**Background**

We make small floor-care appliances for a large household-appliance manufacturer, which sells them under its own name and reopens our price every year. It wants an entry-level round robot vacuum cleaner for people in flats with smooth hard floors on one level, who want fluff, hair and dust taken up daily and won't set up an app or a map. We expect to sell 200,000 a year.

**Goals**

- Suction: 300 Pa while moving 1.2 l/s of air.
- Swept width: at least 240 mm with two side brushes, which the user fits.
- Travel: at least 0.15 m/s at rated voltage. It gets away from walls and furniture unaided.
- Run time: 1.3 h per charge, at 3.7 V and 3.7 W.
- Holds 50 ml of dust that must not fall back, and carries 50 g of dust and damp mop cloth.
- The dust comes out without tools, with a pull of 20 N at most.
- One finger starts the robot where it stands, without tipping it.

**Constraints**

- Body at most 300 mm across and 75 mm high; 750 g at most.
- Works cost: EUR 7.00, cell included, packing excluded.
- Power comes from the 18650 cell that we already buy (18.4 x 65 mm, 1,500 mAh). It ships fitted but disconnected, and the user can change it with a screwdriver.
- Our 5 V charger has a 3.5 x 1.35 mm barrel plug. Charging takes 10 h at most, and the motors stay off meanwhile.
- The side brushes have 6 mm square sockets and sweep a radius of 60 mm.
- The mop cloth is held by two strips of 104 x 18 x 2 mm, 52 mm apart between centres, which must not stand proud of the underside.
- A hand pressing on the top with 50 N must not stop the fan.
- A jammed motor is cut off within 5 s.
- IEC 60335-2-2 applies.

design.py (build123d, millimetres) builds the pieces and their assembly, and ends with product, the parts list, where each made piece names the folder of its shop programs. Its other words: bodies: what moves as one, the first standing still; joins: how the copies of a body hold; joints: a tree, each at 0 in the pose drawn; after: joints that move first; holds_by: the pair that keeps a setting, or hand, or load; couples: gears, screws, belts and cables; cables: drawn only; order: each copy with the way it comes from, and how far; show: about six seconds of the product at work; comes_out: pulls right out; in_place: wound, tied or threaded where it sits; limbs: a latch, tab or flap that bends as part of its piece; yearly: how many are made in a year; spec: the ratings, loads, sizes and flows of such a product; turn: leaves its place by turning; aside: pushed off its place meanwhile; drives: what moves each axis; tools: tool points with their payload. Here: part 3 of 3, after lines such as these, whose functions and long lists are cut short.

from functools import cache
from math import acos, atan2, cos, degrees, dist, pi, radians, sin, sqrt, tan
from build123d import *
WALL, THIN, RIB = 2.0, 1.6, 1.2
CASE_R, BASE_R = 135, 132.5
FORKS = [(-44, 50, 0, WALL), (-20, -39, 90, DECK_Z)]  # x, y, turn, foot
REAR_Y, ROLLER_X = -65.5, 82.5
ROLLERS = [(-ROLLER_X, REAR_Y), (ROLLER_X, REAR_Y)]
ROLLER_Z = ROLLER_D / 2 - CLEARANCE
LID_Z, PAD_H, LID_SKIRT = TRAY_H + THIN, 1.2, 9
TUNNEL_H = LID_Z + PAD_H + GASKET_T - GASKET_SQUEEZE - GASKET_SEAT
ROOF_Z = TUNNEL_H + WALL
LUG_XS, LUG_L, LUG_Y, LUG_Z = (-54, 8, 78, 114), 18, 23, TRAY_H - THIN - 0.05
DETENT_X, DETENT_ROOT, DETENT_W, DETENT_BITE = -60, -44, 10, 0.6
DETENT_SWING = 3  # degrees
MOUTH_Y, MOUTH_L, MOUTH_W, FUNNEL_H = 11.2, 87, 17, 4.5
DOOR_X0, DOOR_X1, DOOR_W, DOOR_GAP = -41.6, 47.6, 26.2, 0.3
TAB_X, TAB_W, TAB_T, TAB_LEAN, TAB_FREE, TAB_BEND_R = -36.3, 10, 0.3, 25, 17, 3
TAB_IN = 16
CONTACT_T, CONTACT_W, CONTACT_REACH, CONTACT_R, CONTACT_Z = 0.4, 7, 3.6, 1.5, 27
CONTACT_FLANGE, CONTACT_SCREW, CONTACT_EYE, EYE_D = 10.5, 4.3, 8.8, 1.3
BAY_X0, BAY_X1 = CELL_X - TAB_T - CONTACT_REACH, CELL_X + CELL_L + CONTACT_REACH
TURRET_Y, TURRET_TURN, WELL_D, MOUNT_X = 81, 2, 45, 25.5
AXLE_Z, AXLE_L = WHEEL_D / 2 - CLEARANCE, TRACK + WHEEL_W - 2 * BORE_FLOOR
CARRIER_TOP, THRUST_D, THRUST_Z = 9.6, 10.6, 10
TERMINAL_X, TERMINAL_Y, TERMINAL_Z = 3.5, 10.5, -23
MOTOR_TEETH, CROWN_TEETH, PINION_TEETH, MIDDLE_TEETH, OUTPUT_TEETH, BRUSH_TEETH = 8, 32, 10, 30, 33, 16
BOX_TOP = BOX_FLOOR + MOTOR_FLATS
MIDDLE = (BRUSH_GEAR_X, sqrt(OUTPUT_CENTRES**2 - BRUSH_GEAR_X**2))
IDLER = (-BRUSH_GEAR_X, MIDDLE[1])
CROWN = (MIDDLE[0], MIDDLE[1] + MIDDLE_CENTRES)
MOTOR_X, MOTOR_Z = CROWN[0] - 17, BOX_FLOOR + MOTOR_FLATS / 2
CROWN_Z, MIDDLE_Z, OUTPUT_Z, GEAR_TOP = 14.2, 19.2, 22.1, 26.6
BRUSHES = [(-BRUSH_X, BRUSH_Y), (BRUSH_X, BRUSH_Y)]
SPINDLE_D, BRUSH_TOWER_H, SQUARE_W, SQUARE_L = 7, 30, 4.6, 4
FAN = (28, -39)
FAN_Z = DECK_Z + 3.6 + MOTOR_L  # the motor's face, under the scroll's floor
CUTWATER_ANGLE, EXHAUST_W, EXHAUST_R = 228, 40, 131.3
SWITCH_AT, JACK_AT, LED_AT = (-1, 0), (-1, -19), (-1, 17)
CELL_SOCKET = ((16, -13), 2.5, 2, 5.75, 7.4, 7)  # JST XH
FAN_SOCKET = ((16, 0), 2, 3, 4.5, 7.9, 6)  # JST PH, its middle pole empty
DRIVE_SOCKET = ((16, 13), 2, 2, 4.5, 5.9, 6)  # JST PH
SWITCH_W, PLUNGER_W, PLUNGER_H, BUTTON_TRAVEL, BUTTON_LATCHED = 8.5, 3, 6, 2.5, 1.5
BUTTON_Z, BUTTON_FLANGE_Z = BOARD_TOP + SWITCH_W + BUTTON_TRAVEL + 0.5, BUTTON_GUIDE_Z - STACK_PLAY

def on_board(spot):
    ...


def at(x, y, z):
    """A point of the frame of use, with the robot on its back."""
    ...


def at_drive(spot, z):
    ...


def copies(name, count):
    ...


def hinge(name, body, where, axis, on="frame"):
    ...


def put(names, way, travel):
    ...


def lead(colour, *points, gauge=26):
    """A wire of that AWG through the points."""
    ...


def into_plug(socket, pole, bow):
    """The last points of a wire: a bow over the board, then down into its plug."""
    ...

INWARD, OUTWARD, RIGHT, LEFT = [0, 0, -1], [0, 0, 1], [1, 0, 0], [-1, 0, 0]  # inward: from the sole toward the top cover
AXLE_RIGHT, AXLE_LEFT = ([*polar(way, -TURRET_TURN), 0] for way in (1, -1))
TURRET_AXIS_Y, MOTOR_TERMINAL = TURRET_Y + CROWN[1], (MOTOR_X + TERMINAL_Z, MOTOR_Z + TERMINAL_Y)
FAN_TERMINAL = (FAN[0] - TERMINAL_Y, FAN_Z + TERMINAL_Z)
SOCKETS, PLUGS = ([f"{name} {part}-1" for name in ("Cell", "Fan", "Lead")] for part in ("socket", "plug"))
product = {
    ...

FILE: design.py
    "joints": [
        hinge("turret drive", "output shaft", at(0, TURRET_Y, OUTPUT_Z), INWARD),
        hinge("swivel", "turret", at(0, TURRET_Y, THRUST_Z), INWARD, on="output shaft"),
        hinge("wheels", "axle", at(0, TURRET_Y, AXLE_Z), AXLE_RIGHT, on="turret"),
        hinge("middle", "middle shaft", at_drive(MIDDLE, MIDDLE_Z), INWARD),
        hinge("crown", "crown gear", at_drive(CROWN, MIDDLE_Z), INWARD),
        hinge("motor", "drive rotor", at_drive((MOTOR_X, CROWN[1]), MOTOR_Z), RIGHT),
        hinge("idler", "idler", at_drive(IDLER, BOX_TOP), INWARD),
        hinge("left brush", "left spindle", at(*BRUSHES[0], BRUSH_TOWER_H - 6), INWARD),
        hinge("right brush", "right spindle", at(*BRUSHES[1], BRUSH_TOWER_H - 6), INWARD),
        hinge("fan", "impeller", at(*FAN, FAN_Z), INWARD),
        hinge("left roller", "left roller", at(*ROLLERS[0], ROLLER_Z), RIGHT),
        hinge("right roller", "right roller", at(*ROLLERS[1], ROLLER_Z), RIGHT),
        {"name": "tray", "type": "slide", "on": "frame", "moves": "tray", "at": at(0, 0, LUG_Z), "axis": RIGHT, "range": [0, 210], "comes_out": True,
         "after": {"detent": DETENT_SWING}, "holds_by": ["Tray gasket-1", "Tray lid-1"]},  # and by the detent
        {"name": "button", "type": "slide", "on": "frame", "moves": "button", "at": at(*on_board(SWITCH_AT), BUTTON_Z), "axis": OUTWARD, "range": [0, BUTTON_TRAVEL],
         "holds_by": ["Power switch-1", "Switch plunger-1"]},
        {"name": "tab", "type": "slide", "on": "frame", "moves": "tab", "at": at(TAB_X, REAR_Y, 0), "axis": OUTWARD, "range": [0, TAB_IN + 6], "comes_out": True,
         "holds_by": ["Cell contact-1", "Pull tab-1"]},
    ],
    "limbs": [{"name": "detent", "of": "Base-1", "box": [[DETENT_X - 3.5, -DETENT_W / 2 - 0.5, LID_Z - 2 * DETENT_BITE], [DETENT_ROOT, DETENT_W / 2 + 0.5, ROOF_Z + 0.5]],
               "at": at(DETENT_ROOT, 0, TUNNEL_H + WALL / 2), "axis": [0, -1, 0], "range": [0, DETENT_SWING]}],
    # The turret is a differential that swivels about the output shaft. The tyres' grip and the bearing's friction keep its heading against the
    # 0.5 N of running; when a wall holds the robot back, one tyre skids and the shaft carries the turret round. Each newton of push brings
    # 9.5 N mm from the shaft against 21 mm x the journal's friction, so the journal would lock only above 0.45; greased it has about 0.15.
    "couples": [
        {"follows": "swivel", "drive": "wheels", "ratio": -1, "between": ["Mitre gear-2", "Mitre gear-1"]},
        {"follows": "middle", "drive": "turret drive", "ratio": -OUTPUT_TEETH / PINION_TEETH, "between": ["Middle gear-1", "Output gear-1"]},
        {"follows": "crown", "drive": "middle", "ratio": -MIDDLE_TEETH / PINION_TEETH, "between": ["Crown gear-1", "Middle gear-1"]},
        {"follows": "motor", "drive": "crown", "ratio": -CROWN_TEETH / MOTOR_TEETH, "between": ["Motor pinion-1", "Crown gear-1"]},
        {"follows": "idler", "drive": "middle", "ratio": -1, "between": ["Brush gear-1", "Brush gear-2"]},
        {"follows": "left brush", "drive": "idler", "between": ["Brush pulley-1", "Brush gear-1"], "belt": "Belt-1"},
        {"follows": "right brush", "drive": "middle", "between": ["Brush pulley-2", "Brush gear-2"], "belt": "Belt-2"},
    ],
    # The drive motor gives 0.76 mN m running and 2.9 stalled, through 39.6 to 1 at 60 per cent.
    "drives": [
        {"joint": "turret drive", "by": ["Drive motor-1", "Drive rotor-1"], "rated": 0.018, "peak": 0.069, "speed": 1200},
        {"joint": "fan", "by": ["Fan motor-1", "Fan rotor-1"], "rated": 0.0009, "peak": 0.0035, "speed": 72000},
    ],
    "tools": [{"on": "Dust tray-1", "at": at(0, MOUTH_Y, 0), "payload_kg": 0.05}],
    # Rails: 5 V 0.25 A from the charging socket to the charger; 3.7 V from the cell, 1 A running and up to 2.8 A at switch-on, through a resettable
    # fuse and the cell's protection. The latching switch is the stop: it works the gate of the transistor that feeds both motors, by way of the
    # charging socket's break contact, so that a plug in the socket stops them too. Each motor returns through a transistor and a shunt of its own;
    # a comparator latches both off within 2 s of a stall (fan over 1.0 A, drive over 0.67 A), until the switch is put off: its rest contacts clear the latch.
    # Cell, 1500 mAh: cell socket. Fan motor, 0.65 A: fan socket. Drive motor, 0.35 A: lead socket.
    # There are no brakes, encoders or sensors but the charger's thermistor, and no wire crosses a joint.
    "cables": [
        lead("red", (BAY_X0 - CONTACT_EYE, REAR_Y, CONTACT_Z + CONTACT_T), (-53, -62, 32), (-60, -46, 36), *into_plug(CELL_SOCKET, -1, -12), gauge=24),
        lead("black", (BAY_X1 + CONTACT_EYE, REAR_Y, CONTACT_Z + CONTACT_T), (42, -60, 29.5), (34, -55, 27), (0, -55, 25.2), (-36, -55, 26), (-56, -46, 35),
             *into_plug(CELL_SOCKET, 1, -12), gauge=24),
        *[lead(colour, (FAN_TERMINAL[0], FAN[1] + pole * TERMINAL_X, FAN_TERMINAL[1]), (0, FAN[1] + pole * 0.65, 8), (FORKS[1][0], FAN[1] + pole * 0.65, 7),
               (-44, FAN[1] + pole * 0.65, 10), (-57 + pole, -35, 26), (-62 + pole, -20, 38), *into_plug(FAN_SOCKET, pole, -6)) for colour, pole in (("red", -1), ("black", 1))],
        *[lead(colour, (MOTOR_TERMINAL[0], TURRET_AXIS_Y - pole * TERMINAL_X, MOTOR_TERMINAL[1]), (-42 + pole, 95 - pole, 29), (FORKS[0][0] + pole * 0.65, 78, 14),
               (FORKS[0][0] + pole * 0.65, FORKS[0][1], 6), (-50 + pole, 37, 16), (-60 + pole, 31, 35), *into_plug(DRIVE_SOCKET, -pole, 8)) for colour, pole in (("red", 1), ("black", -1))],
    ],
    "order": [
        put("Base-1", OUTWARD, 60),

        {"group": "drive", "steps": [
            put("Gearbox case-1", INWARD, 30),
            put("Crown pin-1", INWARD, 25),
            put("Crown gear-1", INWARD, 25),
            {"group": "drive motor", "steps": [put(["Drive motor-1", "Drive rotor-1"], INWARD, 30), put("Motor pinion-1", RIGHT, 15)]},
            put("@drive motor", INWARD, 30),
            put("Turret carrier-1", OUTWARD, 30),  # it guides the output shaft while the lid goes on
            put("Turret retainer-1", INWARD, 25),
            {"group": "middle shaft", "steps": [put("Middle shaft-1", INWARD, 30), put("Middle gear-1", OUTWARD, 25)]},
            put("@middle shaft", INWARD, 30),
            {"group": "output shaft", "steps": [put("Output shaft-1", INWARD, 30), put("Output gear-1", INWARD, 20)]},
            put("@output shaft", INWARD, 40),
            put("Mitre gear-2", OUTWARD, 25),
            put("Idler pin-1", INWARD, 30),
            put("Gearbox lid-1", INWARD, 25),
            put(copies("Gearbox screw", 4), INWARD, 20),
            put("Brush gear-1", INWARD, 15),
            put("Brush gear-2", INWARD, 15),
            put("Motor capacitor-1", INWARD, 15),
            {"group": "axle", "steps": [put("Drive axle-1", OUTWARD, 20), put("Mitre gear-1", AXLE_LEFT, 20),
                                        put("Drive wheel-1", AXLE_LEFT, 12), put("Drive wheel-2", AXLE_RIGHT, 12),
                                        put("Tyre-1", AXLE_LEFT, 12), put("Tyre-2", AXLE_RIGHT, 12)]},
            put("@axle", OUTWARD, 25),
            put("Turret cap-1", OUTWARD, 20),
        ]},
        put("@drive", INWARD, 60),
        put(copies("Mount screw", 3), INWARD, 35),
        put(copies("Brush spindle", 2), OUTWARD, 40),
        put(copies("Brush pulley", 2), INWARD, 20),
        put(copies("Pulley screw", 2), INWARD, 20),
        {"put": copies("Belt", 2), "in_place": "wound"},  # endless belts, stretched over their pulleys
        {"group": "left roller", "steps": [put("Roller-1", OUTWARD, 20), put("Roller pin-1", LEFT, 25)]},
        put("@left roller", OUTWARD, 30),
        {"group": "right roller", "steps": [put("Roller-2", OUTWARD, 20), put("Roller pin-2", RIGHT, 25)]},
        put("@right roller", OUTWARD, 30),
        put(copies("Cell contact", 2), INWARD, 35),
        put(copies("Contact screw", 2), INWARD, 30),
        put("Tray gasket-1", OUTWARD, 35),
        {"group": "fan", "steps": [put(["Fan motor-1", "Fan rotor-1"], INWARD, 30), put("Motor capacitor-2", LEFT, 15),
                                   put("Fan housing-1", INWARD, 25), put("Impeller-1", INWARD, 20)]},
        put("@fan", INWARD, 50),
        put("Fan cover-1", INWARD, 20),
        put(copies("Fan screw", 4), INWARD, 20),
        put("Duct gasket-1", INWARD, 15),
        {"group": "board", "steps": [
            put("Board-1", INWARD, 20),
            put(["Power switch-1", "Switch plunger-1"], INWARD, 20),
            put(["Charging socket-1", "Indicator-1", *SOCKETS], INWARD, 20),
        ]},
        put("@board", INWARD, 30),
        put(copies("Board screw", 2), INWARD, 30),
        put(PLUGS, INWARD, 20),
        put("Button-1", INWARD, 20),
        put("Top cover-1", INWARD, 60),
        put(copies("Case screw", 8), OUTWARD, 45),
        {"group": "tray", "steps": [
            put("Dust tray-1", INWARD, 30),
            put("Scraper-1", INWARD, 40),
            {"group": "tray lid", "steps": [put("Tray lid-1", INWARD, 20), put("Filter-1", OUTWARD, 15), put("Filter frame-1", OUTWARD, 15)]},
            put("@tray lid", INWARD, 20),
        ]},
        {**put("@tray", RIGHT, 215), "aside": {"detent": [0, 0, -0.8]}},
        put("Pull tab-1", OUTWARD, 25),  # laid against the plus contact; the cell pinches it, and the door's slot is threaded over its end
        put("Cell-1", OUTWARD, 30),
        {"put": ["Battery door-1"], "turn": {"at": at(DOOR_X1 - DOOR_GAP, REAR_Y, 0), "axis": [0, 1, 0], "angle": 25}, "from": [-0.8, 0, 0.6], "travel": 30},
        put("Door screw-1", OUTWARD, 20),
    ],
    "show": [
        {"move": {"tab": TAB_IN + 6}, "seconds": 0.6},
        {"move": {"button": BUTTON_TRAVEL}, "seconds": 0.2},
        {"move": {"button": BUTTON_LATCHED}, "seconds": 0.1},
        {"move": {"turret drive": -720, "wheels": -720, "left roller": -570, "right roller": -570, "fan": 3600}, "seconds": 1.6, "steady": True},
        {"move": {"turret drive": -900, "fan": 5850}, "seconds": 1, "steady": True},
        {"move": {"turret drive": -1440, "wheels": -1260, "left roller": -143, "right roller": -143, "fan": 8550}, "seconds": 1.2, "steady": True},
        {"move": {"button": BUTTON_TRAVEL}, "seconds": 0.1},
        {"move": {"button": 0}, "seconds": 0.2},
        {"move": {"detent": DETENT_SWING}, "seconds": 0.1},  # the lid's groove lifts it, and it springs back
        {"move": {"tray": 130}, "seconds": 1.1},
    ],
    "spec": {
        "size": [2 * CASE_R, 2 * CASE_R, None],
        "grams": 600,
        "volts": 3.7,
        "watts": 3.7,
        "run_hours": 1.3,
        "flows": [{"of": "air", "bar": 0.003, "in": at(0, MOUTH_Y, FUNNEL_H), "out": at(0, 4 - EXHAUST_R, FAN_Z + 6), "bore": 12}],
    },
}
